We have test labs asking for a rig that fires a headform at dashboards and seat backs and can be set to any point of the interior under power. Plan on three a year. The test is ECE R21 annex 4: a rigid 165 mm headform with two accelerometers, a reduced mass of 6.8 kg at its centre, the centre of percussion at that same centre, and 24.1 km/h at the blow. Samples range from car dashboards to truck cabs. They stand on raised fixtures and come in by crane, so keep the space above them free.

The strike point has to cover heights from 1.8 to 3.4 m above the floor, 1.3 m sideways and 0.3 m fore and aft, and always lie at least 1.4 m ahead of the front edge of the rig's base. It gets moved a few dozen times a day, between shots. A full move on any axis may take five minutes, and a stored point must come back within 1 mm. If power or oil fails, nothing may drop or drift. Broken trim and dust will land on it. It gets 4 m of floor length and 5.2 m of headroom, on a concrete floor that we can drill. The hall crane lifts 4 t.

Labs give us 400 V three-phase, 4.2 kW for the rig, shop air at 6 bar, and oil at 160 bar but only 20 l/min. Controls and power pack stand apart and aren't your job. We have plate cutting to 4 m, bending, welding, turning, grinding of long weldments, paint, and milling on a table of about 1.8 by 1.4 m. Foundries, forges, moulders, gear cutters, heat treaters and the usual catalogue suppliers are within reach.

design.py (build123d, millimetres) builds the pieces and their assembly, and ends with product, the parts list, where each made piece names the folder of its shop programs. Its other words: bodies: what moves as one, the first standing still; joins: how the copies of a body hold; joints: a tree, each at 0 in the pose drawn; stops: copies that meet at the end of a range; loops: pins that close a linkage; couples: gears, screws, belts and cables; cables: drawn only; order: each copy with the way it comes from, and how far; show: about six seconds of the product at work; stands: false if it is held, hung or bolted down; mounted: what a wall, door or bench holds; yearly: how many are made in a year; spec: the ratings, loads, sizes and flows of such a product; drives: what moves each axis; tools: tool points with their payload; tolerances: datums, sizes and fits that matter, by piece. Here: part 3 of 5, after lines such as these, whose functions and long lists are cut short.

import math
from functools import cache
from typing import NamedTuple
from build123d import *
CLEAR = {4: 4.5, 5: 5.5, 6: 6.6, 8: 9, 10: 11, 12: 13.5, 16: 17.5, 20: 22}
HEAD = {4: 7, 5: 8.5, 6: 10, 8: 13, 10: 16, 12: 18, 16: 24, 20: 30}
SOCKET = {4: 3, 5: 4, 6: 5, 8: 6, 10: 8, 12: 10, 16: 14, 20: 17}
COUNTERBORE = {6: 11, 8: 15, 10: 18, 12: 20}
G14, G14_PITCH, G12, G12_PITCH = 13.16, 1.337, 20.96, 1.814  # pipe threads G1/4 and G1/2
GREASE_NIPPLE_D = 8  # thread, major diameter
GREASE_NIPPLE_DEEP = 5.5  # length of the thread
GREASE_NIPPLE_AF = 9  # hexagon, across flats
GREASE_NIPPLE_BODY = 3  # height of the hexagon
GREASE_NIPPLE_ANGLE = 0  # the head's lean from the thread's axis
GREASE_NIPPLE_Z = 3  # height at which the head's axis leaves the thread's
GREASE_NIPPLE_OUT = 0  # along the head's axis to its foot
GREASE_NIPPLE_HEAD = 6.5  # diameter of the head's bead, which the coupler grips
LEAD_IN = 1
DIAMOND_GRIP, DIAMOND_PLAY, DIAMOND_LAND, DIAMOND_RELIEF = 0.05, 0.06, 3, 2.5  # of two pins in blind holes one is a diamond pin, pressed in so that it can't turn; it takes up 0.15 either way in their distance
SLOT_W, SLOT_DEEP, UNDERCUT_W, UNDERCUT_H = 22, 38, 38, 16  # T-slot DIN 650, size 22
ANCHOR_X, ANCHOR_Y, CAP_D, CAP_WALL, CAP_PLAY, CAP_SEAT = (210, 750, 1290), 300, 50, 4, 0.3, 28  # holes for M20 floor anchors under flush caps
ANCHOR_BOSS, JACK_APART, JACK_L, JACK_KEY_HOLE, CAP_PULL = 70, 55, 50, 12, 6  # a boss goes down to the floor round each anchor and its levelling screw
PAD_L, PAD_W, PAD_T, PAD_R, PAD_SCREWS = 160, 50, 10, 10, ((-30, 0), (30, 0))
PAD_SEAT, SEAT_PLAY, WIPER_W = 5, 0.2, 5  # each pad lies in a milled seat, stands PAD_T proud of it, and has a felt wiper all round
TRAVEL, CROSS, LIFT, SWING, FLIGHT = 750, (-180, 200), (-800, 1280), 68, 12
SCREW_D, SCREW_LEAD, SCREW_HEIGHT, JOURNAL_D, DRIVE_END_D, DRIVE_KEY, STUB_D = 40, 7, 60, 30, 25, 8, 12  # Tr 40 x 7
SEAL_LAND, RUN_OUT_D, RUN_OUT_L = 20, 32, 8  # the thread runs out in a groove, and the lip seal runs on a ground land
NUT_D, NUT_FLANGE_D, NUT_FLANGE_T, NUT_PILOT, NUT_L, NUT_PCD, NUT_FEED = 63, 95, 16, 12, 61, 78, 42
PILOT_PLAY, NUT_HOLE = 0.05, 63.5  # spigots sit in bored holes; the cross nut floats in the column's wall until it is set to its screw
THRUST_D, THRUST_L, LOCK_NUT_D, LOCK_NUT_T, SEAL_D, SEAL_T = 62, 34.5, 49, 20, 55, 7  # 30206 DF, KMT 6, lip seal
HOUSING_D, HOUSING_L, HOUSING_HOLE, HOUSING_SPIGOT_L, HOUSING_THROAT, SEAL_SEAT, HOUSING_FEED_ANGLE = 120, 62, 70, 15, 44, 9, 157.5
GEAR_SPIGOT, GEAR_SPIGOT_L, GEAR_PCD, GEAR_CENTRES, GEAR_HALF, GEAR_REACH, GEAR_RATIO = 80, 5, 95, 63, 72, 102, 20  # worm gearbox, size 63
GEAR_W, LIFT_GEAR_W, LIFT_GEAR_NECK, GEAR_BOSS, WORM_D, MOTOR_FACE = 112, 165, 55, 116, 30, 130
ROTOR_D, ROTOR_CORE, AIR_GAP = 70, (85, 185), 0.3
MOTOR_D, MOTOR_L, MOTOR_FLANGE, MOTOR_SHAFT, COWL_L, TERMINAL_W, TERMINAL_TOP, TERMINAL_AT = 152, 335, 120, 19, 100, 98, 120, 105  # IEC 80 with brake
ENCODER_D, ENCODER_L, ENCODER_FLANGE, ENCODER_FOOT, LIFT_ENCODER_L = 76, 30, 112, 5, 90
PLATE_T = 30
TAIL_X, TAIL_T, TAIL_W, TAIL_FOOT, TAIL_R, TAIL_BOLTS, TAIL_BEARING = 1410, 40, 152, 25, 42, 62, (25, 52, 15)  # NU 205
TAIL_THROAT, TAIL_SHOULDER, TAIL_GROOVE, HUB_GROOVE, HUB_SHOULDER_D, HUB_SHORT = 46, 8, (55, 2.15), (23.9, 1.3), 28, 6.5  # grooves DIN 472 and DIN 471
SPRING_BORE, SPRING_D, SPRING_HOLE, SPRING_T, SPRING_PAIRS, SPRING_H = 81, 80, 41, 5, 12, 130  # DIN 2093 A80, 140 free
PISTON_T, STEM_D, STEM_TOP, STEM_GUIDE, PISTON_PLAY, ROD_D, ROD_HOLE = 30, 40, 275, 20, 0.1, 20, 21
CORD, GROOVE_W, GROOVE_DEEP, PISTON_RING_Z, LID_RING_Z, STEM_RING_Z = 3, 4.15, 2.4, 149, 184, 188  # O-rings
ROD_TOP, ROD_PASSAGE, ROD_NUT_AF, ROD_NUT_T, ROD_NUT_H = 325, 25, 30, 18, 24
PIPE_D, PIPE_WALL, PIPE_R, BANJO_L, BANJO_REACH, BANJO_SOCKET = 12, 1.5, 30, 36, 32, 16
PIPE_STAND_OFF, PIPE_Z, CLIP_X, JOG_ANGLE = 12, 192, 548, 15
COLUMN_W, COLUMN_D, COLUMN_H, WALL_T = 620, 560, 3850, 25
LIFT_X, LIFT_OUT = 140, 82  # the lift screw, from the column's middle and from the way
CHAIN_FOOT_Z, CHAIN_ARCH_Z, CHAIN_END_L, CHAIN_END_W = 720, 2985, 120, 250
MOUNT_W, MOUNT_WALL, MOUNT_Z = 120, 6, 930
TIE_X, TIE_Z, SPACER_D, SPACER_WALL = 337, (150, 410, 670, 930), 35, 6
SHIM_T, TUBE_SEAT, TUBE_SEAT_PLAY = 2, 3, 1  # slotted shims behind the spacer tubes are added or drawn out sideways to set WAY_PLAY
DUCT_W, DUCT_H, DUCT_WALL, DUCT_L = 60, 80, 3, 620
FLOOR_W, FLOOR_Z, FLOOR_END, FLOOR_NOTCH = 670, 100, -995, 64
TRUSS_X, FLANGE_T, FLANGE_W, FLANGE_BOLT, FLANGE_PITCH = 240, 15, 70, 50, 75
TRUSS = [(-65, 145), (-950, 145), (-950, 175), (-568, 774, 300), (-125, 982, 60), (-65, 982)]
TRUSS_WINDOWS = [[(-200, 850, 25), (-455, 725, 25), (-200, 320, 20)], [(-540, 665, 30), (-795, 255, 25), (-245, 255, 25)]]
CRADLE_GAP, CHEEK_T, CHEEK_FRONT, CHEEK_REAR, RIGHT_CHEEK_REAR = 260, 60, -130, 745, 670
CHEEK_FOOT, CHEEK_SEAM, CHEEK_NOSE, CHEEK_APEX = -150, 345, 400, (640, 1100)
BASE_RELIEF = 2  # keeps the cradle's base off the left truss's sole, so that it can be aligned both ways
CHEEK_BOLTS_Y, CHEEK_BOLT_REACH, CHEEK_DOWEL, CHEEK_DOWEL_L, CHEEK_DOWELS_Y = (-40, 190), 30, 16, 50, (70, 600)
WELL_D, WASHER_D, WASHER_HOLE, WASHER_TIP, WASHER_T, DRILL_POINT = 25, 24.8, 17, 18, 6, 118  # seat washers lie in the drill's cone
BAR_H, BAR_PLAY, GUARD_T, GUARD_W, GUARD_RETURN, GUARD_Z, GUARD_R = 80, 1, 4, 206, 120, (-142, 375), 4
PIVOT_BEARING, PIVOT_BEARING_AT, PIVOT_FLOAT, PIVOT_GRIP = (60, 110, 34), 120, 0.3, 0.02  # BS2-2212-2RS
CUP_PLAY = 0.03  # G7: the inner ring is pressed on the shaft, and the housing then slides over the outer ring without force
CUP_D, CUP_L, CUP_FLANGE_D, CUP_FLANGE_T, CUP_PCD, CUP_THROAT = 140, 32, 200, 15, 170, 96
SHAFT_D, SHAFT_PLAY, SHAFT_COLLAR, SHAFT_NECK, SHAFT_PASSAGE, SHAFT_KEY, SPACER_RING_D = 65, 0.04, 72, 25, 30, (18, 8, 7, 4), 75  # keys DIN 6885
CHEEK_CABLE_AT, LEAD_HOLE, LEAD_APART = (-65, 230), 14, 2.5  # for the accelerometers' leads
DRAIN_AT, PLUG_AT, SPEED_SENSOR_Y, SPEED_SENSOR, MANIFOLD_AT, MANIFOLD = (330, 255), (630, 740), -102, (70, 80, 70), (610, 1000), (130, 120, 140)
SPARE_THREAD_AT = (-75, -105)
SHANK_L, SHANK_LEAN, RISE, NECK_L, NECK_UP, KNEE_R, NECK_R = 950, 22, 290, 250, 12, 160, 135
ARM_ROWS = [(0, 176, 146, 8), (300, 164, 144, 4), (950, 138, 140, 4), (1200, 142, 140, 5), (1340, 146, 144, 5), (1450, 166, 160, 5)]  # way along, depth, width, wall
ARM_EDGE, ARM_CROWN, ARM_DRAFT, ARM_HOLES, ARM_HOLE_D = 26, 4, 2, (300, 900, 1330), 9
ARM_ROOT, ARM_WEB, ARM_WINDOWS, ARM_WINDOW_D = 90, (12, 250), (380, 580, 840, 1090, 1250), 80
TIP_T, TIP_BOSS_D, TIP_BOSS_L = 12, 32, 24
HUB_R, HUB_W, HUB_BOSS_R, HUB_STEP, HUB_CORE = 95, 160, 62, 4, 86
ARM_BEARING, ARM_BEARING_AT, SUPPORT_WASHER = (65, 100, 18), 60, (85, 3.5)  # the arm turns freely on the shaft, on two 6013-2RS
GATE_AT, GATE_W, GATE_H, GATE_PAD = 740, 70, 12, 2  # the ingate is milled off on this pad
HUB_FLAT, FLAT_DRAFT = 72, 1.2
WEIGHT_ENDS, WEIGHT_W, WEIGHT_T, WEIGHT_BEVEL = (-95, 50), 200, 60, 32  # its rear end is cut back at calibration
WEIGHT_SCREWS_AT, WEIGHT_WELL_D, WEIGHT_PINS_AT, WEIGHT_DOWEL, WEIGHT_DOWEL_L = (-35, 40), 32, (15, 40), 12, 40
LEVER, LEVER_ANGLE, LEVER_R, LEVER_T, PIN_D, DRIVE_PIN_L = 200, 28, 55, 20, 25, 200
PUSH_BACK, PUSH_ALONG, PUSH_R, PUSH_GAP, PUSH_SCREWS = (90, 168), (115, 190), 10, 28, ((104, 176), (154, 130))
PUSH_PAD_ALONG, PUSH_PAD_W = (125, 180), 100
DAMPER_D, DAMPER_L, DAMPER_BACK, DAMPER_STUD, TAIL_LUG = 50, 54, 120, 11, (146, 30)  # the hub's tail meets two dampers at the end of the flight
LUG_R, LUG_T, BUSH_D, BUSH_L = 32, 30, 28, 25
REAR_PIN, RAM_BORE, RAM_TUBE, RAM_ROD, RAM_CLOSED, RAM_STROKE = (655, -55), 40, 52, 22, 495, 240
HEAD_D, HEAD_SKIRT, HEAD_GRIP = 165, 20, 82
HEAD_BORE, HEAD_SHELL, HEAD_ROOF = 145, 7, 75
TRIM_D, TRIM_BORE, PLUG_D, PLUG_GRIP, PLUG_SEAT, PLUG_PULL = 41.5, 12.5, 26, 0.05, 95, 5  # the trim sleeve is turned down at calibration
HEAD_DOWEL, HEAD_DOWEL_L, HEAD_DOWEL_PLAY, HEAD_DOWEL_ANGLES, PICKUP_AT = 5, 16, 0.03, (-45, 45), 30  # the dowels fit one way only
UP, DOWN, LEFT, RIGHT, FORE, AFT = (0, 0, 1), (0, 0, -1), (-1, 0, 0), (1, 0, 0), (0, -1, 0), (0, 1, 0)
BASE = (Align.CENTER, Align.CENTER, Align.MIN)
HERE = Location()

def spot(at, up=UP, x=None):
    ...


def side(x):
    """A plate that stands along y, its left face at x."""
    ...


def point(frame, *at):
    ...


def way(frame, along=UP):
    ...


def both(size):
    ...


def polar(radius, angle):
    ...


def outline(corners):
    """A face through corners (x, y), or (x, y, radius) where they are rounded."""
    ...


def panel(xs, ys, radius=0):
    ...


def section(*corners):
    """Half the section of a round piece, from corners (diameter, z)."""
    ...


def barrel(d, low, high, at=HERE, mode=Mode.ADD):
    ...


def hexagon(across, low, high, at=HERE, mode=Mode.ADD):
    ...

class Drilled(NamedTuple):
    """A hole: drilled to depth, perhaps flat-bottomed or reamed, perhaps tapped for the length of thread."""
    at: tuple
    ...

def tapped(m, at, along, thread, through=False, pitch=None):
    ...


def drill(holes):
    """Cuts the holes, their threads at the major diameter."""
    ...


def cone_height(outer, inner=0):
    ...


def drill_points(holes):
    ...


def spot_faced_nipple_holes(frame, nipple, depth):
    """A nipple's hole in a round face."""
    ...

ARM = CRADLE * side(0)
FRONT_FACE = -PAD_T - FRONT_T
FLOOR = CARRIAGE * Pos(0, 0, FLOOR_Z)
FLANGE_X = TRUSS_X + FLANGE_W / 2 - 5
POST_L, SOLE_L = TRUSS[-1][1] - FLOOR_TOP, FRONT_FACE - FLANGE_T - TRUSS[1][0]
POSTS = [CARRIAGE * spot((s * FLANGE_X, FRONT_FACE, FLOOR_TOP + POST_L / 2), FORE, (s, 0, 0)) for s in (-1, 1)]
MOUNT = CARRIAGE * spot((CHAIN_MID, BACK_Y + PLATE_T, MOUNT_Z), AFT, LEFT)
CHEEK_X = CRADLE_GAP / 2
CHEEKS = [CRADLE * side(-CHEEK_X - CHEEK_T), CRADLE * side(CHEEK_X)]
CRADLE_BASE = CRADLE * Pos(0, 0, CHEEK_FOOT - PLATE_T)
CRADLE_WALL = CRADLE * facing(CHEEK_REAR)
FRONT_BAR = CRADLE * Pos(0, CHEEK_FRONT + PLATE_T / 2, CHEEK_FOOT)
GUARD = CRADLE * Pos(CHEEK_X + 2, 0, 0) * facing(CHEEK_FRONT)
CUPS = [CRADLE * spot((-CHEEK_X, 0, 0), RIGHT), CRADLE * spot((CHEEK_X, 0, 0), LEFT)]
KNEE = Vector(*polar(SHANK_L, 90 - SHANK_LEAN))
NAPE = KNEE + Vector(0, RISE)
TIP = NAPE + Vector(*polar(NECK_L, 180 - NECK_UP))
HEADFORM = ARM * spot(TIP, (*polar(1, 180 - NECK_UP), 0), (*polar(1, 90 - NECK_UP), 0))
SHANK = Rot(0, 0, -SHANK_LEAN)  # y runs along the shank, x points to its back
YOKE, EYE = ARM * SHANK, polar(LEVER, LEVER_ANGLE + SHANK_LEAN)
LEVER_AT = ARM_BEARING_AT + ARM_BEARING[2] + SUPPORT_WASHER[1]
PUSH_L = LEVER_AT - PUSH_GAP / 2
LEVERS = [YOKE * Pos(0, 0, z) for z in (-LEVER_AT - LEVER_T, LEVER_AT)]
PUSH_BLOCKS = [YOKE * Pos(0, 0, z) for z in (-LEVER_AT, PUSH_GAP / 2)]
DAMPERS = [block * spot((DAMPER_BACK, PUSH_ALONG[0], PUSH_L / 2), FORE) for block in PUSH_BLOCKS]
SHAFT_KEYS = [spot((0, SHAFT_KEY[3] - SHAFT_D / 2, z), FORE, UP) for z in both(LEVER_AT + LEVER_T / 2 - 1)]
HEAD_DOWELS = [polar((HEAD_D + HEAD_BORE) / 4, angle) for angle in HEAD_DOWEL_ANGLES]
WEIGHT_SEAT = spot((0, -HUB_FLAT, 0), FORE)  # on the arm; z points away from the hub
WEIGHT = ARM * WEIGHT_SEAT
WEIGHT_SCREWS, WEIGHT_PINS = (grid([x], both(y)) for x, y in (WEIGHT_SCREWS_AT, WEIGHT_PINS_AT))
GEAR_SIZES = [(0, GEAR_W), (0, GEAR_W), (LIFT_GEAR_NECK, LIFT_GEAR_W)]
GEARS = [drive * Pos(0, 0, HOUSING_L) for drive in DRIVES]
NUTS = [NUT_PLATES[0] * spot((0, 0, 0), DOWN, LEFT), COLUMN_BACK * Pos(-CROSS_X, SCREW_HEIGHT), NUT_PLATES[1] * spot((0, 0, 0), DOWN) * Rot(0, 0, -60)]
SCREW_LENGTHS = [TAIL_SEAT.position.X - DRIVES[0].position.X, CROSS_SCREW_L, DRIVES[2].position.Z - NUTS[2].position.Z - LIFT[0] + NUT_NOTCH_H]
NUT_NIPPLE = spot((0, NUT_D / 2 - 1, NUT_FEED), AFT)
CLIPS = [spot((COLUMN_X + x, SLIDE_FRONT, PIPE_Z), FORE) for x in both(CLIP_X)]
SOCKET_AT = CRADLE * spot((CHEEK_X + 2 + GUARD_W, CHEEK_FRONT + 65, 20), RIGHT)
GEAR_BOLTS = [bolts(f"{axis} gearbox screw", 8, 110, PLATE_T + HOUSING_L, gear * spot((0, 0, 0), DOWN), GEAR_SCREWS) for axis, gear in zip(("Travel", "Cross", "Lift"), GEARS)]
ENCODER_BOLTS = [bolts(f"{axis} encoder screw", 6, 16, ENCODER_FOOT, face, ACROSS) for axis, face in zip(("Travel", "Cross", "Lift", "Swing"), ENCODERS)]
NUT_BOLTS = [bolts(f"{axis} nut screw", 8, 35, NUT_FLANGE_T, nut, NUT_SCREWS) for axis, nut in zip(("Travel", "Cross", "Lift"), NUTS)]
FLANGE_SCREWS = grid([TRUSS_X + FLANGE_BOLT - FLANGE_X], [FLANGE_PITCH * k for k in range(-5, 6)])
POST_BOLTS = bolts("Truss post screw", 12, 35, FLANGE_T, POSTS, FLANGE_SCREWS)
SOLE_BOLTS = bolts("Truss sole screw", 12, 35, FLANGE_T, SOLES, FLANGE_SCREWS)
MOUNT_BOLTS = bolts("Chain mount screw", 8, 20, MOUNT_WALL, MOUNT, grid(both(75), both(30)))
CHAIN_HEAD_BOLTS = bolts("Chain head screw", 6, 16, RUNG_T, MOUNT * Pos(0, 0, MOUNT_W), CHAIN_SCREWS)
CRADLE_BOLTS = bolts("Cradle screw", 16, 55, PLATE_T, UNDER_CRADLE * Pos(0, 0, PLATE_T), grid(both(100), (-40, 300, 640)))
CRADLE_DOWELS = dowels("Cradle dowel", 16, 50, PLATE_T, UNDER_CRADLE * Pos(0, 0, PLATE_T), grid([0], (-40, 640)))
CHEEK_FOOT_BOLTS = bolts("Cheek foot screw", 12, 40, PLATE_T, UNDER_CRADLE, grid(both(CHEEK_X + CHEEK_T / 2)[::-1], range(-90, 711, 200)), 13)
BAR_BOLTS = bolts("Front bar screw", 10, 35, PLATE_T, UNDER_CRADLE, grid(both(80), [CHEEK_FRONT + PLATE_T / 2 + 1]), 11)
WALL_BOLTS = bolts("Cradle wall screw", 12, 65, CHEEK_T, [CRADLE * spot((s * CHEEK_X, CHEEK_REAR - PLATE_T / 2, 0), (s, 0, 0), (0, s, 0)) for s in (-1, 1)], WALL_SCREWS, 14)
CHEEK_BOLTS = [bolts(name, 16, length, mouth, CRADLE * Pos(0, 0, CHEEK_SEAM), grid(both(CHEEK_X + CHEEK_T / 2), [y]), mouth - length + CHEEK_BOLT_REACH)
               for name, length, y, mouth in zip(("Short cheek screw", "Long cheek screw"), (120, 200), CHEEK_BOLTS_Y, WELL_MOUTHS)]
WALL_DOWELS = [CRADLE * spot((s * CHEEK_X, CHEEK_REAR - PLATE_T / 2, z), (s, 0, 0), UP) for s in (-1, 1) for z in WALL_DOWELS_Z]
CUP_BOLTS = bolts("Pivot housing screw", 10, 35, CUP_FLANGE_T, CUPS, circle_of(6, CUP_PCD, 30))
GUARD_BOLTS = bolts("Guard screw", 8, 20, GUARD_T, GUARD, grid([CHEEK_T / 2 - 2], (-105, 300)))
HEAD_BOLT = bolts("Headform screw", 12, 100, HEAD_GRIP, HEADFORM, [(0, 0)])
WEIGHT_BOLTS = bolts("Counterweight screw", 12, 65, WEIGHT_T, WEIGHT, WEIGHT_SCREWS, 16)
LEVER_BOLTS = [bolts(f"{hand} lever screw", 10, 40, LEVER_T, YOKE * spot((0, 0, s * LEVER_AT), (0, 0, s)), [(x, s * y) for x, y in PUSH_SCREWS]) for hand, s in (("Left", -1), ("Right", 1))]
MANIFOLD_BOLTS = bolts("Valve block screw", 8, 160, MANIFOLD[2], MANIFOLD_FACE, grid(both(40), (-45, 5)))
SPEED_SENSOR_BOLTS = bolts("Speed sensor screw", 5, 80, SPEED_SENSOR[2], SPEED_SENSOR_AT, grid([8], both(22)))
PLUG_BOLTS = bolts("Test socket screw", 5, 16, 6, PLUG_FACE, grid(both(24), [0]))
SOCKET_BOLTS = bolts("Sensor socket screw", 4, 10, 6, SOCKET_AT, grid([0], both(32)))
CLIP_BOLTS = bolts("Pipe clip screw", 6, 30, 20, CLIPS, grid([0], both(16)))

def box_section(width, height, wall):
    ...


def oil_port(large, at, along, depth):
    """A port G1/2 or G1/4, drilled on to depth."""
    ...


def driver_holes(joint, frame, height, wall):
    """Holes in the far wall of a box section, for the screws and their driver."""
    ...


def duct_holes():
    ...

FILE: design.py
def make_duct():
    with BuildPart() as duct:
        extrude(side(-DUCT_L / 2) * Pos(0, DUCT_H / 2) * box_section(DUCT_W, DUCT_H, DUCT_WALL), amount=DUCT_L, dir=RIGHT)
        drill(duct_holes())
    return duct.part


def chain_mount_holes():
    return driver_holes(MOUNT_BOLTS, MOUNT, MOUNT_W, MOUNT_WALL) + MOUNT_BOLTS.passages(MOUNT) + CHAIN_HEAD_BOLTS.threads(MOUNT, MOUNT_WALL)


def make_chain_mount():
    with BuildPart() as mount:
        extrude(side(-CHAIN_END_W / 2) * Pos(0, MOUNT_W / 2) * box_section(MOUNT_W, MOUNT_W, MOUNT_WALL), amount=CHAIN_END_W, dir=RIGHT)
        drill(chain_mount_holes())
    return mount.part


@cache
def make_truss():
    with BuildPart() as truss:
        with BuildSketch():
            add(outline(TRUSS))
            add([outline(window) for window in TRUSS_WINDOWS], mode=Mode.SUBTRACT)
        extrude(amount=WALL_T)
    return truss.part


def truss_flange_holes():
    return POST_BOLTS.some(0, len(FLANGE_SCREWS)).passages(POSTS[0])


def truss_flange(length):
    with BuildPart() as flange:
        Box(FLANGE_W, length, FLANGE_T, align=BASE)
        drill(truss_flange_holes())
    return flange.part


@cache
def make_truss_post():
    return truss_flange(POST_L)


@cache
def make_truss_sole():
    return truss_flange(SOLE_L)


def floor_holes():
    return SOLE_BOLTS.threads(FLOOR, PLATE_T) + CRADLE_BOLTS.passages(FLOOR) + CRADLE_DOWELS.holes(FLOOR, 0)


def make_floor():
    edge, step = FLOOR_W / 2, FLANGE_X + FLANGE_W / 2
    with BuildPart() as floor:
        with BuildSketch():
            add(outline([(-edge, FLOOR_END, 10), (edge, FLOOR_END, 10), (edge, FRONT_FACE - 60), (step, FRONT_FACE), (-step, FRONT_FACE), (-edge, FRONT_FACE - 60)]))
            with Locations((LIFT_X, FRONT_FACE)):
                SlotCenterToCenter(2 * (LIFT_OUT + FRONT_FACE), FLOOR_NOTCH, rotation=90, mode=Mode.SUBTRACT)  # the lift screw passes here
        extrude(amount=PLATE_T)
        drill(floor_holes())
    return floor.part


# ---------------------------------------------------------------- cradle
def cradle_base_holes():
    return CRADLE_BOLTS.threads(CRADLE_BASE, PLATE_T) + CRADLE_DOWELS.holes(CRADLE_BASE) + CHEEK_FOOT_BOLTS.passages(CRADLE_BASE) + BAR_BOLTS.passages(CRADLE_BASE)


def make_cradle_base():
    with BuildPart() as base:
        extrude(panel((BASE_RELIEF - CHEEK_X - CHEEK_T, CHEEK_X + CHEEK_T), (CHEEK_FRONT, CHEEK_REAR)), amount=PLATE_T, dir=UP)
        drill(cradle_base_holes())
    return base.part


def cheek_dowel_holes(along):
    return [Drilled((y, CHEEK_SEAM, CHEEK_T / 2), along, CHEEK_DOWEL, CHEEK_DOWEL_L / 2 + 2, ream=True) for y in CHEEK_DOWELS_Y]


def wall_dowel_holes(frame, pins, along):
    return [Drilled(point(frame.inverse() * dowel, 0, 0, 0), way(frame.inverse() * dowel, along), CHEEK_DOWEL, CHEEK_DOWEL_L / 2 + 2, ream=True) for dowel in pins]


def lower_cheek_face():
    return panel((CHEEK_FRONT, CHEEK_REAR), (CHEEK_FOOT, CHEEK_SEAM))


CUP_SEAT_D, CUP_SEAT_DEEP = CUP_D + 0.1, CUP_L + 1


def lower_cheek_holes(hand):
    frame = CHEEKS[hand]
    holes = CHEEK_FOOT_BOLTS.some(5 * hand, 5).threads(frame) + WALL_BOLTS.some(4 * hand, 4).passages(frame) + CUP_BOLTS.some(6 * hand, 6).threads(frame) + cheek_dowel_holes(FORE)
    holes += [hole for joint in CHEEK_BOLTS for hole in joint.some(hand, 1).threads(frame)] + wall_dowel_holes(frame, WALL_DOWELS[2 * hand : 2 * hand + 2], UP)
    if hand:
        holes += [Drilled((0, 0, CHEEK_T), DOWN, SHAFT_PASSAGE, CHEEK_T - CUP_SEAT_DEEP, flat=True), Drilled((*CHEEK_CABLE_AT, CHEEK_T), DOWN, LEAD_HOLE, CHEEK_T)]
        return holes + GUARD_BOLTS.threads(frame) + ENCODER_BOLTS[3].threads(frame)
    spare = [GUARD_BOLTS.threads(CHEEKS[1])[0], tapped(8, (*SPARE_THREAD_AT, 0), UP, 12)]  # for fixtures, at the lower front corner
    return holes + spare + [oil_port(False, (*DRAIN_AT, 0), UP, CHEEK_T)]


def lower_cheek(hand):
    with BuildPart() as cheek:
        extrude(lower_cheek_face(), amount=CHEEK_T, dir=UP)
        barrel(CUP_SEAT_D, -CUP_SEAT_DEEP, 0, CHEEKS[hand].inverse() * CUPS[hand], Mode.SUBTRACT)
        chamfer(cheek.edges().filter_by(GeomType.CIRCLE).group_by(Axis.Z)[hand - 1], LEAD_IN)
        drill(lower_cheek_holes(hand))
    return cheek.part


def make_left_lower_cheek():
    return lower_cheek(0)


def make_right_lower_cheek():
    return lower_cheek(1)


def upper_cheek_face(hand):
    rear = RIGHT_CHEEK_REAR if hand else CHEEK_REAR  # the right one leaves room for the lift nut
    return outline([(CHEEK_FRONT, CHEEK_SEAM), (rear, CHEEK_SEAM), (rear, CHEEK_APEX[1], 10), (*CHEEK_APEX, 20), (CHEEK_FRONT, CHEEK_NOSE)])


def screw_wells():
    return [Drilled((y, CHEEK_SEAM + joint.grip, CHEEK_T / 2), FORE, WELL_D, joint.sunk + WASHER_T - cone_height(WELL_D, WASHER_D)) for y, joint in zip(CHEEK_BOLTS_Y, CHEEK_BOLTS)]


def upper_cheek_holes(hand):
    frame = CHEEKS[hand]
    holes = cheek_dowel_holes(AFT) + screw_wells() + [Drilled((y, CHEEK_SEAM, CHEEK_T / 2), AFT, CLEAR[16], joint.grip - joint.sunk) for y, joint in zip(CHEEK_BOLTS_Y, CHEEK_BOLTS)]
    return holes if hand else holes + MANIFOLD_BOLTS.threads(frame) + SPEED_SENSOR_BOLTS.threads(frame) + PLUG_BOLTS.threads(frame)


def upper_cheek(hand):
    with BuildPart() as cheek:
        extrude(upper_cheek_face(hand), amount=CHEEK_T, dir=UP)
        drill(upper_cheek_holes(hand))
        drill_points(screw_wells())
    return cheek.part


def make_left_upper_cheek():
    return upper_cheek(0)


def make_right_upper_cheek():
    return upper_cheek(1)


def seat_washer_outside():
    return [(WASHER_TIP, WASHER_T + cone_height(WASHER_D, WASHER_TIP)), (WASHER_D, WASHER_T), (WASHER_D, 0)]


@cache
def make_seat_washer():
    outside = seat_washer_outside()
    with BuildPart() as washer:
        revolve(section((WASHER_HOLE, outside[0][1]), *outside, (WASHER_HOLE, 0)))
    return washer.part


def cradle_wall_holes():
    return WALL_BOLTS.threads(CRADLE_WALL) + wall_dowel_holes(CRADLE_WALL, WALL_DOWELS, DOWN)


def make_cradle_wall():
    with BuildPart() as wall:
        extrude(panel(both(CHEEK_X), (CHEEK_FOOT, CHEEK_SEAM)), amount=PLATE_T, dir=UP)
        drill(cradle_wall_holes())
    return wall.part


def make_cylinder_lug():
    root = CHEEK_REAR - PLATE_T - REAR_PIN[0]
    with BuildPart() as lug:
        with BuildSketch():
            Circle(LUG_R)
            add(outline([(0, -LUG_R), (root, -LUG_R - 25), (root, LUG_R + 25), (0, LUG_R)]))
            Circle(BUSH_D / 2, mode=Mode.SUBTRACT)  # H7, for the wrapped bush
        extrude(amount=LUG_T)
        chamfer([e for e in lug.edges().filter_by(GeomType.CIRCLE).group_by(Axis.Z)[-1] if abs(e.radius - BUSH_D / 2) < 0.01], LEAD_IN)
    return lug.part


def front_bar_holes():
    return BAR_BOLTS.threads(FRONT_BAR)


def make_front_bar():
    with BuildPart() as bar:
        Box(CRADLE_GAP - BAR_PLAY, PLATE_T, BAR_H, align=BASE)
        drill(front_bar_holes())
    return bar.part


def guard_holes():
    return GUARD_BOLTS.passages(GUARD) + SOCKET_BOLTS.threads(GUARD, GUARD_T)


GUARD_CABLE_HOLE = 24


def make_guard():
    inner = GUARD_W - GUARD_T
    corners = [(0, 0), (inner, 0, GUARD_R), (inner, GUARD_RETURN), (GUARD_W, GUARD_RETURN), (GUARD_W, -GUARD_T, GUARD_R + GUARD_T), (0, -GUARD_T)]
    with BuildPart() as guard:
        extrude(spot((0, GUARD_Z[0], 0), AFT) * outline(corners), amount=GUARD_Z[1] - GUARD_Z[0], dir=AFT)
        barrel(GUARD_CABLE_HOLE, -GUARD_T, 0, GUARD.inverse() * SOCKET_AT, Mode.SUBTRACT)
        drill(guard_holes())
    return guard.part


CUP_SHOULDER = CHEEK_X - PIVOT_BEARING_AT - PIVOT_BEARING[2] - PIVOT_FLOAT


def pivot_housing_outside():
    return [(CUP_D - 2 * LEAD_IN, -CUP_L), (CUP_D, LEAD_IN - CUP_L), (CUP_D, 0), (CUP_FLANGE_D - 2 * LEAD_IN, 0), (CUP_FLANGE_D, LEAD_IN), (CUP_FLANGE_D, CUP_FLANGE_T - LEAD_IN), (CUP_FLANGE_D - 2 * LEAD_IN, CUP_FLANGE_T)]


def pivot_housing_inside(stock=0):
    seat, lead = PIVOT_BEARING[1] + CUP_PLAY - 2 * stock, LEAD_IN + stock
    return [(seat + 2 * lead, CUP_FLANGE_T), (seat, CUP_FLANGE_T - lead), (seat, CUP_SHOULDER), (CUP_THROAT, CUP_SHOULDER), (CUP_THROAT, -CUP_L)]


def pivot_housing_holes():
    return CUP_BOLTS.some(0, 6).passages(CUPS[0])


@cache
def make_pivot_housing():
    with BuildPart() as housing:
        revolve(section(*pivot_housing_outside(), *pivot_housing_inside()))
        drill(pivot_housing_holes())
    return housing.part


def pivot_shaft_half(stock=0):
    """From the end to the collar: a journal, a lever's seat and the seat of an arm bearing. Stock is left on them for grinding."""
    journal, lever, seat = (size + 2 * stock for size in (PIVOT_BEARING[0] + PIVOT_GRIP, SHAFT_D - SHAFT_PLAY, SHAFT_D + PIVOT_GRIP))
    lead, end, step, edge = LEAD_IN + stock, PIVOT_BEARING_AT + PIVOT_BEARING[2], LEVER_AT + LEVER_T - 0.5, ARM_BEARING_AT + ARM_BEARING[2]
    return [(journal - 2 * lead, end), (journal, end - lead), (journal, step), (lever - 2 * lead, step), (lever, step - lead), (lever, edge), (seat, edge), (seat, ARM_BEARING_AT), (SHAFT_COLLAR, ARM_BEARING_AT)]


def pivot_shaft_outside(stock=0):
    half, stub = pivot_shaft_half(stock), CHEEK_X + CHEEK_T - 2
    return [*[(size, -z) for size, z in half], *reversed(half), (SHAFT_NECK, half[0][1]), (SHAFT_NECK, stub), (STUB_D, stub), (STUB_D, stub + ENCODER_L - 4.5), (STUB_D - 1, stub + ENCODER_L - 4)]


def make_pivot_shaft():
    profile = pivot_shaft_outside()
    with BuildPart() as shaft:
        revolve(section((0, profile[0][1]), *profile, (0, profile[-1][1])))
        with BuildSketch(*map(Plane, SHAFT_KEYS)):
            SlotOverall(*SHAFT_KEY[:2])
        extrude(amount=SHAFT_KEY[2], mode=Mode.SUBTRACT)
    return shaft.part


SPACER_RING_BORE, SPACER_RING_L = PIVOT_BEARING[0] + 0.2, PIVOT_BEARING_AT - LEVER_AT - LEVER_T


@cache
def make_pivot_spacer():
    with BuildPart() as ring:
        barrel(SPACER_RING_D, 0, SPACER_RING_L)
        barrel(SPACER_RING_BORE, 0, SPACER_RING_L, mode=Mode.SUBTRACT)
        chamfer(ring.edges().filter_by(GeomType.CIRCLE), LEAD_IN)
    return ring.part


# ---------------------------------------------------------------- yoke
LEVER_KEYWAY = SHAFT_D / 2 + SHAFT_KEY[2] - SHAFT_KEY[3] + 0.3


def drive_lever_face():
    with BuildSketch() as face:
        Circle(LEVER_R)
        add(panel(PUSH_BACK, PUSH_ALONG, PUSH_R))
        corners = [Vector(PUSH_BACK[0] + PUSH_R, PUSH_ALONG[1] - PUSH_R), Vector(PUSH_BACK[1] - PUSH_R, PUSH_ALONG[0] + PUSH_R)]
        normals = [Vector(*polar(1, math.degrees(math.atan2(c.Y, c.X) + s * math.acos((LEVER_R - PUSH_R) / c.length)))) for c, s in zip(corners, (1, -1))]
        add(outline([tuple(p)[:2] for p in (normals[1] * LEVER_R, corners[1] + normals[1] * PUSH_R, corners[0] + normals[0] * PUSH_R, normals[0] * LEVER_R)]))
    return face.face()


def drive_lever_holes():
    return LEVER_BOLTS[1].passages(LEVERS[1]) + [Drilled((*EYE, LEVER_T), DOWN, PIN_D, LEVER_T, ream=True)]


@cache
def make_drive_lever():
    with BuildPart() as lever:
        extrude(drive_lever_face(), amount=LEVER_T, dir=UP)
        barrel(SHAFT_D, 0, LEVER_T, mode=Mode.SUBTRACT)
        Box(SHAFT_KEY[1], LEVER_KEYWAY, LEVER_T, align=(Align.CENTER, Align.MAX, Align.MIN), mode=Mode.SUBTRACT)
        drill(drive_lever_holes())
    return lever.part


def push_block_holes():
    """It is tapped from both ends, and serves on either side."""
    damper = PUSH_BLOCKS[0].inverse() * DAMPERS[0]
    ends = [hole for joint, frame in zip(LEVER_BOLTS, PUSH_BLOCKS) for hole in joint.threads(frame)]
    return [*ends, Drilled((*EYE, PUSH_L), DOWN, PIN_D, PUSH_L, ream=True), tapped(12, point(damper, 0, 0, 0), way(damper, DOWN), DAMPER_STUD + 3)]


@cache
def make_push_block():
    with BuildPart() as block:
        extrude(panel(PUSH_BACK, PUSH_ALONG, PUSH_R), amount=PUSH_L, dir=UP)
        drill(push_block_holes())
    return block.part


# ---------------------------------------------------------------- arm
ARM_SECTIONS, ARM_START = 37, 20


@cache
def arm_spine():
    return outline([(0, 0), (KNEE.X, KNEE.Y, KNEE_R), (NAPE.X, NAPE.Y, NECK_R), (TIP.X, TIP.Y)]).outer_wire()


@cache
def arm_path():
    return Wire([e for e in arm_spine().edges() if e.length < TIP.length - 1])


def arm_station(s):
    """The frame at s along the arm: z runs on to the tip, x points to the arm's back, y across it."""
    path = arm_path()
    forward = (path @ 0).length < 1
    inside = min(max(s, 0), path.length)
    t = inside / path.length if forward else 1 - inside / path.length
    heading = (path % t) * (1 if forward else -1)
    return spot(path @ t + heading * (s - inside), tuple(heading), (heading.Y, -heading.X, 0))


def arm_size(s):
    for (s0, *a), (s1, *b) in zip(ARM_ROWS, ARM_ROWS[1:]):
        if s <= s1 or s1 == ARM_ROWS[-1][0]:
            return [u + (v - u) * (s - s0) / (s1 - s0) for u, v in zip(a, b)]


def arm_loft(inside=False):
    """The gooseneck, or the room inside its wall; its front and back lean in from the parting for draft."""
    wires = []
    for k in range(ARM_SECTIONS):
        s = ARM_START + (arm_path().length - ARM_START) * k / (ARM_SECTIONS - 1)
        *sizes, wall = arm_size(s)
        deep, wide = (size / 2 - wall * inside for size in sizes)
        edge, radius = deep - wide * math.tan(math.radians(ARM_CROWN)), ARM_EDGE - wall * inside
        face = outline([(deep, 0), (edge, wide, radius), (-edge, wide, radius), (-deep, 0), (-edge, -wide, radius), (edge, -wide, radius)])
        wires.append(arm_station(s) * face.outer_wire())
    return Solid.make_loft(wires)


ARM_TIP = ARM.inverse() * HEADFORM


def arm_hollow():
    """It ends at the hub and at the tip's plate, with a boss for the headform's screw; a web stands under the push pad."""
    thick, end = ARM_WEB
    with BuildPart() as hollow:
        add(arm_loft(inside=True))
        extrude(SHANK * panel(both(2 * HUB_R), (0, ARM_ROOT)), amount=HUB_W, both=True, mode=Mode.SUBTRACT)
        extrude(SHANK * outline([(-HUB_R / 2, 0), (HUB_R, 0), (HUB_R, end), (HUB_R / 2, end), (-HUB_R / 2, ARM_ROOT)]), amount=thick / 2, both=True, mode=Mode.SUBTRACT)
        barrel(2 * HEAD_D, -TIP_T, TIP_T, ARM_TIP, Mode.SUBTRACT)
        barrel(TIP_BOSS_D, -TIP_BOSS_L, 0, ARM_TIP, Mode.SUBTRACT)
    return hollow.part


def arm_window(s, beyond):
    """The core leaves the arm through these windows in its back"""
    return arm_station(s) * side(0) * Solid.make_cylinder(ARM_WINDOW_D / 2, arm_size(s)[0] / 2 + beyond)


GATE_BACK = round(arm_size(GATE_AT)[0] / 2 + GATE_PAD)


def arm_gate(end):
    """A drafted bar that lies on the parting, from the shank's back to end."""
    lean, root = GATE_H * math.tan(math.radians(ARM_DRAFT)), GATE_BACK - 3 * GATE_PAD
    face = outline([(-GATE_W / 2, 0), (GATE_W / 2, 0), (GATE_W / 2 - lean, GATE_H), (lean - GATE_W / 2, GATE_H)])
    return SHANK * Solid.extrude(side(root) * Pos(GATE_AT, 0) * face, (end - root, 0, 0))


def arm_push_pad(stock=0):
    """The yoke's blocks bear on this pad; the stock on it is drafted."""
    (low, high), half, root = PUSH_PAD_ALONG, PUSH_PAD_W / 2, PUSH_BACK[0] - 12
    lean = half * math.tan(math.radians(ARM_DRAFT))
    faces = [Pos(0, 0, z) * panel((root, PUSH_BACK[0] + (stock - by) * bool(stock)), (low + by, high - by)) for z, by in ((-half, lean), (0, 0), (half, lean))]
    return SHANK * Solid.make_loft([face.outer_wire() for face in faces], ruled=True)


def arm_flat(stock=0):
    """The room that the hub leaves for the counterweight; the stock on the flat is drafted."""
    half = HUB_W / 2
    lean = half * math.tan(math.radians(FLAT_DRAFT)) * bool(stock)
    face = outline([(-half, stock), (0, stock + lean), (half, stock), (half, WEIGHT_T), (-half, WEIGHT_T)])
    return WEIGHT_SEAT * Solid.extrude(side(-HUB_R) * face, (2 * HUB_R, 0, 0))


def arm_casting(stock=0):
    """The arm without its hollow; stock lies on the hub's faces, on its flat and on the push pad."""
    lean, rim, top = math.tan(math.radians(ARM_DRAFT)), HUB_W / 2 - HUB_STEP, HUB_W / 2 + stock
    (reach, thick), face = TAIL_LUG, PUSH_ALONG[0] - DAMPER_L + (PUSH_GAP + PUSH_L - DAMPER_D) / 2 * lean
    tail = SHANK * Rot(0, 0, -FLIGHT) * outline([(HUB_BOSS_R, face), (HUB_BOSS_R, face - 1.5 * thick), (reach, face - thick, 10), (reach, face, 5)])
    with BuildPart() as arm:
        revolve(Plane.XZ * outline([(0, -rim), (HUB_R - rim * lean, -rim, 12), (HUB_R, 0), (HUB_R - rim * lean, rim, 12), (0, rim)]))
        add(arm_flat(stock), mode=Mode.SUBTRACT)
        revolve(section((0, -top), (2 * HUB_BOSS_R, -top), (2 * (HUB_BOSS_R + top * lean), 0), (2 * HUB_BOSS_R, top), (0, top)))
        add([arm_loft(), arm_gate(GATE_BACK), arm_push_pad(stock)])
        extrude(tail, amount=rim - 12, both=True, taper=ARM_DRAFT)
        for out in (UP, DOWN):
            add(Solid.make_cone(HUB_CORE / 2 - top * lean, HUB_CORE / 2, top, Plane((0, 0, 0), z_dir=out)), mode=Mode.SUBTRACT)
    return arm.part


def weight_pin_holes(seat, along):
    return [Drilled(point(seat, *at, 0), way(seat, along), WEIGHT_DOWEL, WEIGHT_DOWEL_L / 2 + 2, ream=True) for at in WEIGHT_PINS]


def arm_holes():
    inward = way(ARM_TIP, DOWN)
    holes = [Drilled(point(ARM_TIP, *at, 0), inward, HEAD_DOWEL, HEAD_DOWEL_L / 2 + 1, ream=True) for at in HEAD_DOWELS] + HEAD_BOLT.threads(ARM, TIP_BOSS_L)
    holes += [Drilled(point(ARM_TIP, 0, y, 0), inward, LEAD_HOLE, TIP_T + 1) for y in both(PICKUP_AT)]
    holes += weight_pin_holes(WEIGHT_SEAT, DOWN) + WEIGHT_BOLTS.threads(ARM)
    return holes + [Drilled((*point(arm_station(s), 0, 0, 0)[:2], k * (arm_size(s)[1] / 2 + 1)), (0, 0, -k), ARM_HOLE_D, arm_size(s)[2] + 3) for s in ARM_HOLES for k in (-1, 1)]


@cache
def make_arm():
    seat = ARM_BEARING[1] - PIVOT_GRIP
    with BuildPart() as arm:
        add(arm_casting())
        add([arm_hollow(), *(arm_window(s, 5) for s in ARM_WINDOWS)], mode=Mode.SUBTRACT)
        for s in (-1, 1):
            revolve(section(*[(size, s * z) for size, z in ((0, ARM_BEARING_AT), (seat, ARM_BEARING_AT), (seat, HUB_W / 2 - LEAD_IN), (seat + 2 * LEAD_IN, HUB_W / 2), (0, HUB_W / 2))]), mode=Mode.SUBTRACT)
        drill(arm_holes())
    return arm.part


def counterweight_holes():
    return [hole._replace(d=WEIGHT_WELL_D) if hole.flat else hole for hole in WEIGHT_BOLTS.passages(WEIGHT)] + weight_pin_holes(HERE, UP)


def make_counterweight():
    """It lies behind the front bar; its outer front edge is bevelled to swing clear of the cradle's base."""
    with BuildPart() as weight:
        extrude(panel(WEIGHT_ENDS, both(WEIGHT_W / 2)), amount=WEIGHT_T, dir=UP)
        chamfer(weight.edges().group_by(Axis.Z)[-1].sort_by(Axis.X)[0], WEIGHT_BEVEL)
        drill(counterweight_holes())
    return weight.part

HEAD_CROWN, HEAD_INNER_R = HEAD_SKIRT + HEAD_D / 2, HEAD_D / 2 - HEAD_SHELL


def headform_holes():
    pins = [Drilled((*at, 0), UP, HEAD_DOWEL + HEAD_DOWEL_PLAY, HEAD_DOWEL_L / 2 + 2, ream=True) for at in HEAD_DOWELS]
    return pins + [tapped(5, (0, y, HEAD_ROOF), UP, 9) for y in both(PICKUP_AT)]


def make_headform():
    with BuildPart(mode=Mode.PRIVATE) as room:
        with Locations((0, 0, HEAD_SKIRT)):
            Sphere(HEAD_INNER_R)
        barrel(HEAD_D, 0, HEAD_SKIRT)
        barrel(HEAD_BORE, 0, HEAD_ROOF, mode=Mode.INTERSECT)
    with BuildPart() as head:
        with Locations((0, 0, HEAD_SKIRT)):
            Sphere(HEAD_D / 2, arc_size1=0, align=Align.NONE)
        barrel(HEAD_D, 0, HEAD_SKIRT)
        chamfer(head.edges().group_by(Axis.Z)[0], LEAD_IN / 2)
        add(room.part, mode=Mode.SUBTRACT)
        for size, low, high in ((CLEAR[12], 0, HEAD_GRIP), (COUNTERBORE[12], HEAD_GRIP, PLUG_SEAT), (PLUG_D, PLUG_SEAT, HEAD_CROWN)):
            barrel(size, low, high, mode=Mode.SUBTRACT)
        drill(headform_holes())
    return head.part


def make_headform_plug():
    """It completes the sphere and sits on a shoulder; a screw in its thread jacks it out."""
    size = PLUG_D + PLUG_GRIP
    with BuildPart() as plug:
        revolve(section((0, PLUG_SEAT), (size - LEAD_IN, PLUG_SEAT), (size, PLUG_SEAT + LEAD_IN / 2), (size, HEAD_CROWN), (0, HEAD_CROWN)))
        with Locations((0, 0, HEAD_SKIRT)):
            Sphere(HEAD_D / 2, mode=Mode.INTERSECT)
        barrel(PLUG_PULL, PLUG_SEAT, HEAD_CROWN, mode=Mode.SUBTRACT)
    return plug.part


def make_trim_sleeve():
    """It backs the crown under the screw, and brings the reduced mass to its mark."""
    with BuildPart() as sleeve:
        barrel(TRIM_D, 0, HEAD_ROOF)
        chamfer(sleeve.edges().filter_by(GeomType.CIRCLE), LEAD_IN)
        barrel(TRIM_BORE, 0, HEAD_ROOF, mode=Mode.SUBTRACT)
    return sleeve.part


# ---------------------------------------------------------------- bought parts
@cache
def make_cap_screw(m, length):
    with BuildPart() as screw:
        revolve(section((0, -length), (m - 1.2, -length), (m, 0.6 - length), (m, 0), (HEAD[m], 0), (HEAD[m], 0.9 * m), (HEAD[m] - 0.2 * m, m), (0, m)))
        hexagon(SOCKET[m], 0.45 * m, m, mode=Mode.SUBTRACT)
    return screw.part


@cache
def make_rod(length):
    with BuildPart() as rod:
        barrel(ROD_D, -length, 0)
        chamfer(rod.edges().filter_by(GeomType.CIRCLE), 0.6)
    return rod.part


@cache
def make_rod_nut():
    with BuildPart() as nut:
        hexagon(ROD_NUT_AF, 0, ROD_NUT_T)
        revolve(section((ROD_D, 0), (ROD_NUT_AF, 0), (36, 1.8), (36, ROD_NUT_T - 1.8), (ROD_NUT_AF, ROD_NUT_T), (ROD_D, ROD_NUT_T)), mode=Mode.INTERSECT)
        revolve(section((ROD_D, ROD_NUT_T), (28.2, ROD_NUT_T), (28.2, ROD_NUT_H - 2), (24, ROD_NUT_H), (ROD_D, ROD_NUT_H)))  # collar with the nylon ring
    return nut.part


@cache
def make_ring(bore, outside, width):
    """A bearing ring, bush, seal, shim or plug."""
    with BuildPart() as ring:
        barrel(outside, 0, width)
        if bore:
            barrel(bore, 0, width, mode=Mode.SUBTRACT)
        chamfer(ring.edges().filter_by(GeomType.CIRCLE), 0.4)
    return ring.part


@cache
def make_dowel(d, length):
    with BuildPart() as pin:
        barrel(d, 0, length)
        chamfer(pin.edges().filter_by(GeomType.CIRCLE), d / 10)
    return pin.part


@cache
def make_diamond_pin(d, length):
    """A round shank and a relieved head; its two lands lie across x, the line to the round dowel."""
    half, land, flank = d / 2, DIAMOND_LAND / 2, d / 2 - DIAMOND_RELIEF
    with BuildPart() as pin:
        with BuildSketch(Plane.XY.offset(length / 2)):
            Circle(half - DIAMOND_PLAY / 2)
            add(outline([(flank, 0), (land, half), (-land, half), (-flank, 0), (-land, -half), (land, -half)]), mode=Mode.INTERSECT)
        extrude(amount=length / 2)
        barrel(d + DIAMOND_GRIP, 0, length / 2)
        add(make_dowel(d + DIAMOND_GRIP, length), mode=Mode.INTERSECT)
    return pin.part


@cache
def make_grease_nipple_nipple():
    lean = math.radians(GREASE_NIPPLE_ANGLE)
    along = (math.sin(lean), 0, math.cos(lean))
    with BuildPart() as nipple:
        Cylinder(GREASE_NIPPLE_D / 2, GREASE_NIPPLE_DEEP, align=(Align.CENTER, Align.CENTER, Align.MAX))
        chamfer(nipple.edges().group_by(Axis.Z)[0], 0.6)
        with BuildSketch():
            RegularPolygon(GREASE_NIPPLE_AF / 2, 6, major_radius=False, rotation=30)  # a flat faces +x
        extrude(amount=GREASE_NIPPLE_BODY)
        with BuildSketch(Plane(origin=(0, 0, GREASE_NIPPLE_Z), x_dir=(along[2], 0, -along[0]), z_dir=(0, -1, 0))):  # half the head
            f = GREASE_NIPPLE_OUT
            Polygon((0, 0), (3, 0), (3, f), (2.45, f + 1.4), (2.45, f + 2.8), (GREASE_NIPPLE_HEAD / 2, f + 3.8), (GREASE_NIPPLE_HEAD / 2, f + 4.9), (1.6, f + 7.5), (0, f + 7.5), align=None)
        revolve(axis=Axis((0, 0, GREASE_NIPPLE_Z), along))
        with Locations(Plane(origin=(0, 0, GREASE_NIPPLE_Z), x_dir=(along[2], 0, -along[0]), z_dir=along).offset(GREASE_NIPPLE_OUT + 7.5)):
            Cylinder(1, 1, mode=Mode.SUBTRACT)
            with Locations((0, 0, -0.9)):
                Sphere(0.9)  # the ball that closes it
        with Locations((0, 0, -GREASE_NIPPLE_DEEP)):
            Cylinder(1.25, GREASE_NIPPLE_DEEP + GREASE_NIPPLE_Z, align=(Align.CENTER, Align.CENTER, Align.MIN), mode=Mode.SUBTRACT)
    return nipple.part


@cache
def make_pad_wiper():
    with BuildPart() as wiper:
        with BuildSketch():
            RectangleRounded(PAD_L + 2 * WIPER_W, PAD_W + 2 * WIPER_W, PAD_R + WIPER_W)
            RectangleRounded(PAD_L, PAD_W, PAD_R, mode=Mode.SUBTRACT)
        extrude(amount=PAD_T)
    return wiper.part


@cache
def make_spacer_shim():
    with BuildPart() as shim:
        with BuildSketch():
            Circle(SPACER_D / 2)
            add(panel((0, SPACER_D / 2), both(SPACER_D / 2)))
            with Locations((-SPACER_D, 0)):
                SlotCenterToCenter(2 * SPACER_D, ROD_HOLE, mode=Mode.SUBTRACT)
        extrude(amount=SHIM_T)
    return shim.part


@cache
def make_end_damper():
    with BuildPart() as damper:
        revolve(section((0, -DAMPER_STUD), (11, -DAMPER_STUD), (12, 0.5 - DAMPER_STUD), (12, 0), (DAMPER_D - 6, 0), (DAMPER_D, 3), (DAMPER_D, DAMPER_L), (DAMPER_D / 2, DAMPER_L), (DAMPER_D / 2, 18), (0, 18)))
        hexagon(SOCKET[12], 12, 18, mode=Mode.SUBTRACT)
    return damper.part


EXTERNAL_CIRCLIP_T = 1.2  # ring thickness
EXTERNAL_CIRCLIP_LUG = 4.4  # height of the lugs, across the ring
EXTERNAL_CIRCLIP_B = 3  # ring's width opposite the gap
EXTERNAL_CIRCLIP_HOLE = 2  # plier holes
EXTERNAL_CIRCLIP_WIDE = 4  # width of a lug, along the ring
EXTERNAL_CIRCLIP_GROOVE = 23.9  # groove diameter
EXTERNAL_CIRCLIP_GAP = 4.2  # gap between the lugs, fitted


def make_external_circlip_ring():
    inner = EXTERNAL_CIRCLIP_GROOVE / 2  # it sits on the groove's floor
    across = EXTERNAL_CIRCLIP_GAP / 2 + EXTERNAL_CIRCLIP_WIDE / 2  # from the middle to a plier hole
    with BuildPart() as ring:
        with BuildSketch() as flat:
            with Locations((0, 0.2 * EXTERNAL_CIRCLIP_B)):
                Circle(inner + 0.8 * EXTERNAL_CIRCLIP_B)  # off centre: the ring thins towards its lugs
            with Locations((-across, -0.6 * inner), (across, -0.6 * inner)):
                Rectangle(EXTERNAL_CIRCLIP_WIDE, inner + EXTERNAL_CIRCLIP_LUG, align=(Align.CENTER, Align.MAX))
            Circle(inner + EXTERNAL_CIRCLIP_LUG, mode=Mode.INTERSECT)
            Circle(inner, mode=Mode.SUBTRACT)
            Rectangle(EXTERNAL_CIRCLIP_GAP, inner + 2 * EXTERNAL_CIRCLIP_LUG, align=(Align.CENTER, Align.MAX), mode=Mode.SUBTRACT)
            fillet(flat.vertices(), 0.15 * EXTERNAL_CIRCLIP_B)
            down = math.sqrt((inner + EXTERNAL_CIRCLIP_LUG - EXTERNAL_CIRCLIP_HOLE) ** 2 - across**2)
            with Locations((-across, -down), (across, -down)):
                Circle(EXTERNAL_CIRCLIP_HOLE / 2, mode=Mode.SUBTRACT)  # for the pliers
        extrude(amount=EXTERNAL_CIRCLIP_T)
    return ring.part


INTERNAL_CIRCLIP_T = 2  # ring thickness
INTERNAL_CIRCLIP_LUG = 6.7  # height of the lugs, across the ring
INTERNAL_CIRCLIP_B = 4.7  # ring's width opposite the gap
INTERNAL_CIRCLIP_HOLE = 2.5  # plier holes
INTERNAL_CIRCLIP_GROOVE = 55  # groove diameter
INTERNAL_CIRCLIP_GAP = 7.6  # gap between the lugs, fitted


def make_internal_circlip_ring():
    outer = INTERNAL_CIRCLIP_GROOVE / 2  # it presses on the groove's floor
    reach, across = outer - INTERNAL_CIRCLIP_LUG + INTERNAL_CIRCLIP_HOLE, INTERNAL_CIRCLIP_GAP / 2 + INTERNAL_CIRCLIP_HOLE  # a plier hole from the middle of the ring, and of the gap
    turn = math.asin(across / reach)
    with BuildPart() as ring:
        with BuildSketch() as flat:
            Circle(outer + INTERNAL_CIRCLIP_B)
            with Locations((0, -0.2 * INTERNAL_CIRCLIP_B)):
                Circle(outer - 0.8 * INTERNAL_CIRCLIP_B, mode=Mode.SUBTRACT)  # off centre: the ring thins towards its lugs
            with Locations(Location((0, 0, 0), (0, 0, math.degrees(turn)))):
                with Locations((-INTERNAL_CIRCLIP_GAP / 4, -outer)):
                    Rectangle(2 * INTERNAL_CIRCLIP_HOLE + INTERNAL_CIRCLIP_GAP / 2, 2 * INTERNAL_CIRCLIP_LUG)
            mirror(about=Plane.YZ)
            Circle(outer, mode=Mode.INTERSECT)
            Rectangle(INTERNAL_CIRCLIP_GAP, 2 * outer, align=(Align.CENTER, Align.MAX), mode=Mode.SUBTRACT)
            fillet(flat.vertices(), 0.2 * INTERNAL_CIRCLIP_B)
            with Locations(*[(side * across, -reach * math.cos(turn)) for side in (-1, 1)]):
                Circle(INTERNAL_CIRCLIP_HOLE / 2, mode=Mode.SUBTRACT)  # for the pliers
        extrude(amount=INTERNAL_CIRCLIP_T)
    return ring.part


@cache
def make_o_ring(bore):
    with BuildPart() as ring:
        Torus((bore + CORD) / 2, CORD / 2)
    return ring.part


T_NUT_W, T_NUT_H, T_NUT_HEAD, LIP = 35, 28, 14, SLOT_DEEP - UNDERCUT_H  # DIN 508, M20 for a slot of 22


@cache
def make_t_nut():
    with BuildPart() as nut:
        with Locations((0, 0, -LIP - T_NUT_HEAD)):
            Box(T_NUT_W, T_NUT_W, T_NUT_HEAD, align=BASE)
            Box(T_NUT_W, SLOT_W - 0.3, T_NUT_H, align=BASE)
        barrel(ROD_D, -SLOT_DEEP, 0, mode=Mode.SUBTRACT)
    return nut.part


@cache
def make_spring_stack():
    """Pairs of nested discs, turned against each other."""
    step, pair = SPRING_H / SPRING_PAIRS, 2 * SPRING_T
    cone = step - pair
    inner, outer = [(SPRING_HOLE, cone)], [(SPRING_D, 0)]
    for k in range(1, SPRING_PAIRS):
        wall, d, turn = (outer, SPRING_D, -1) if k % 2 else (inner, SPRING_HOLE, 1)
        wall += [(d, k * step - cone), (d + turn * (SPRING_D - SPRING_HOLE - 2), k * step), (d, k * step + cone)]
    with BuildPart() as stack:
        revolve(section(*outer, (SPRING_D, SPRING_H), (SPRING_HOLE, SPRING_H - cone), *reversed(inner)))
    return stack.part


BANJO_D, BANJO_NUT, BANJO_THREAD = 24, 19, 11


@cache
def make_banjo(tee):
    run = side(0) * Pos(0, BANJO_L / 2)
    with BuildPart() as banjo:
        barrel(BANJO_D, 0, BANJO_L)
        for s in (1, -1)[: 1 + tee]:
            barrel(PIPE_D + 4, *sorted((0, s * BANJO_REACH)), run)
            hexagon(BANJO_NUT, *sorted((s * BANJO_SOCKET, s * BANJO_REACH)), run)
            barrel(PIPE_D, *sorted((s * BANJO_SOCKET, s * BANJO_REACH)), run, Mode.SUBTRACT)
            barrel(PIPE_D - 2 * PIPE_WALL, *sorted((0, s * BANJO_SOCKET)), run, Mode.SUBTRACT)
        barrel(G14 + 0.2, 0, BANJO_L, mode=Mode.SUBTRACT)
    return banjo.part


@cache
def make_anchor_cap():
    with BuildPart() as cap:
        barrel(CAP_D - CAP_PLAY, 0, CAP_SEAT)
        chamfer(cap.edges().filter_by(GeomType.CIRCLE), LEAD_IN / 2)
        barrel(CAP_D - 2 * CAP_WALL, 0, CAP_SEAT - CAP_WALL, mode=Mode.SUBTRACT)
        barrel(CAP_PULL, 0, CAP_SEAT, mode=Mode.SUBTRACT)
    return cap.part


@cache
def make_banjo_bolt():
    with BuildPart() as bolt:
        barrel(G14, -BANJO_THREAD, BANJO_L)
        hexagon(BANJO_NUT, BANJO_L, BANJO_L + 7)
        barrel(6, -BANJO_THREAD, BANJO_L / 2 + 4, mode=Mode.SUBTRACT)
        barrel(6, -G14, G14, side(0) * Pos(0, BANJO_L / 2), Mode.SUBTRACT)
    return bolt.part


@cache
def make_pipe_clip():
    with BuildPart() as clip:
        Box(28, 46, CLIP_BOLTS.grip, align=BASE)
        with BuildSketch(Plane.YZ):
            SlotCenterToCenter(2 * PIPE_STAND_OFF, PIPE_D, rotation=90)
        extrude(amount=14, both=True, mode=Mode.SUBTRACT)
        drill(CLIP_BOLTS.some(0, 2).passages(CLIPS[0]))
    return clip.part


LOCK_THREAD_END = THRUST_L + LOCK_NUT_T + 2


def gear_length(axis):
    return HOUSING_L + sum(GEAR_SIZES[axis])


def make_lead_screw(axis):
    """Whirled from ground bar, its ends machined by the supplier."""
    length, end = SCREW_LENGTHS[axis], gear_length(axis)
    tail = [(0, -length - 18), (TAIL_BEARING[0] - 2, -length - 18), (TAIL_BEARING[0], -length - 17), (TAIL_BEARING[0], -length)] if axis == 0 else [(0, -length)]
    land, nut_end, clip, (groove, wide) = -SEAL_LAND, LOCK_THREAD_END, end - HUB_SHORT, HUB_GROOVE
    with BuildPart() as screw:
        revolve(section(*tail, (SCREW_D - 8, -length), (SCREW_D, 4 - length), (SCREW_D, land - RUN_OUT_L), (RUN_OUT_D, land - RUN_OUT_L), (RUN_OUT_D, land), (SCREW_D, land),
                        (SCREW_D, -2), (SCREW_D - 2, 0), (JOURNAL_D, 0), (JOURNAL_D, nut_end), (HUB_SHOULDER_D, nut_end),
                        (HUB_SHOULDER_D, HOUSING_L), (DRIVE_END_D, HOUSING_L), (DRIVE_END_D, clip), (groove, clip), (groove, clip + wide), (DRIVE_END_D, clip + wide),
                        (DRIVE_END_D, end - 3), (DRIVE_END_D - 2, end - 2), (STUB_D, end - 2), (STUB_D, end + ENCODER_L - 6), (0, end + ENCODER_L - 6)))
        with Locations((0, DRIVE_END_D / 2 - 1, end - GEAR_W / 2)):
            Box(DRIVE_KEY, 6, 70)
    return screw.part


def lead_nut_holes():
    return NUT_BOLTS[0].passages(NUTS[0]) + spot_faced_nipple_holes(HERE, NUT_NIPPLE, (NUT_D - SCREW_D) / 2)


@cache
def make_lead_nut(safety=0):
    bore, pilot = SCREW_D + 0.2, NUT_D - PILOT_PLAY
    with BuildPart() as nut:
        revolve(section((bore, -NUT_PILOT), (pilot - 2, -NUT_PILOT), (pilot, 1 - NUT_PILOT), (pilot, 0), (NUT_FLANGE_D, 0), (NUT_FLANGE_D, NUT_FLANGE_T), (NUT_D, NUT_FLANGE_T), (NUT_D, NUT_L + safety), (bore, NUT_L + safety)))
        drill(lead_nut_holes())
    return nut.part


@cache
def make_lock_nut():
    with BuildPart() as nut:
        barrel(LOCK_NUT_D, 0, LOCK_NUT_T)
        with PolarLocations(LOCK_NUT_D / 2, 4):
            Box(4, 5, LOCK_NUT_T, align=BASE, mode=Mode.SUBTRACT)
        barrel(JOURNAL_D, 0, LOCK_NUT_T, mode=Mode.SUBTRACT)
    return nut.part


WHEEL_D, WHEEL_T, WHEEL_HUB = 2 * GEAR_CENTRES - WORM_D - 1, 26, 40


def gear_case_holes(axis):
    return GEAR_BOLTS[axis].threads(GEARS[axis]) + ENCODER_BOLTS[axis].threads(GEARS[axis])


@cache
def make_gear_case(axis):
    neck, width = GEAR_SIZES[axis]
    worm = spot((GEAR_CENTRES, 0, neck + width / 2), AFT, RIGHT)
    with BuildPart() as case:
        with BuildSketch(Plane.XY.offset(neck + 6)):
            if neck:
                add(panel((-GEAR_HALF, GEAR_REACH), both(GEAR_HALF), 10))
            else:
                Circle(GEAR_HALF)
                add(panel((0, GEAR_REACH - 20), both(GEAR_HALF), 10))
        extrude(amount=width - 12)
        if neck:
            for z in (neck + 35, neck + width - 45):
                hexagon(19, 0, 7, spot((-GEAR_HALF / 2, -GEAR_HALF, z), FORE))  # oil drain and level plugs
        barrel(GEAR_BOSS, 0, neck + width)
        barrel(GEAR_SPIGOT, -GEAR_SPIGOT_L, 0)
        barrel(2 * (GEAR_REACH - GEAR_CENTRES) - 2, -GEAR_HALF - 6, MOTOR_FACE - 12, worm)
        barrel(MOTOR_FLANGE, MOTOR_FACE - 12, MOTOR_FACE, worm)
        barrel(WHEEL_HUB + 0.2, -GEAR_SPIGOT_L, neck + width, mode=Mode.SUBTRACT)
        barrel(WHEEL_D + 6, neck + width / 2 - WHEEL_T, neck + width / 2 + WHEEL_T, mode=Mode.SUBTRACT)
        barrel(WORM_D + 0.2, 10 - GEAR_HALF, MOTOR_FACE, worm, Mode.SUBTRACT)
        drill(gear_case_holes(axis))
    return case.part


@cache
def make_worm_wheel(axis):
    neck, width = GEAR_SIZES[axis]
    with BuildPart() as wheel:
        barrel(WHEEL_HUB, 0, neck + width - HUB_SHORT)
        barrel(WHEEL_D, neck + (width - WHEEL_T) / 2, neck + (width + WHEEL_T) / 2)
        barrel(DRIVE_END_D, 0, neck + width, mode=Mode.SUBTRACT)
        with Locations((0, DRIVE_END_D / 2 - 1, 0)):
            Box(DRIVE_KEY, 6.6, neck + width, align=BASE, mode=Mode.SUBTRACT)
    return wheel.part


@cache
def make_motor_housing():
    fins = (38, MOTOR_L - COWL_L)
    with BuildPart() as motor:
        with BuildSketch(Plane.XY.offset(fins[0])):
            Circle(MOTOR_D / 2 - 9)
            with PolarLocations(MOTOR_D / 2 - 8, 28):
                Rectangle(16, 3)
        extrude(amount=fins[1] - fins[0])
        revolve(section((0, 0), (MOTOR_FLANGE, 0), (MOTOR_FLANGE, 12), (MOTOR_FLANGE - 16, 14), (MOTOR_D - 10, 32), (MOTOR_D - 10, fins[0]), (0, fins[0])))
        barrel(MOTOR_D - 34, fins[1], MOTOR_L - 45)  # spring brake, under the cowl
        with BuildSketch(Plane.YZ.offset(MOTOR_D / 2 - 30)):
            with Locations((0, TERMINAL_AT)):
                RectangleRounded(TERMINAL_W, TERMINAL_W + 20, 10)
        extrude(amount=TERMINAL_TOP - MOTOR_D / 2 + 30)
        chamfer(motor.faces().sort_by(Axis.X)[-1].edges(), 5)
        barrel(MOTOR_SHAFT + 0.2, 0, MOTOR_L, mode=Mode.SUBTRACT)
        barrel(ROTOR_D + 2 * AIR_GAP, ROTOR_CORE[0] - 10, ROTOR_CORE[1] + 10, mode=Mode.SUBTRACT)
    return motor.part
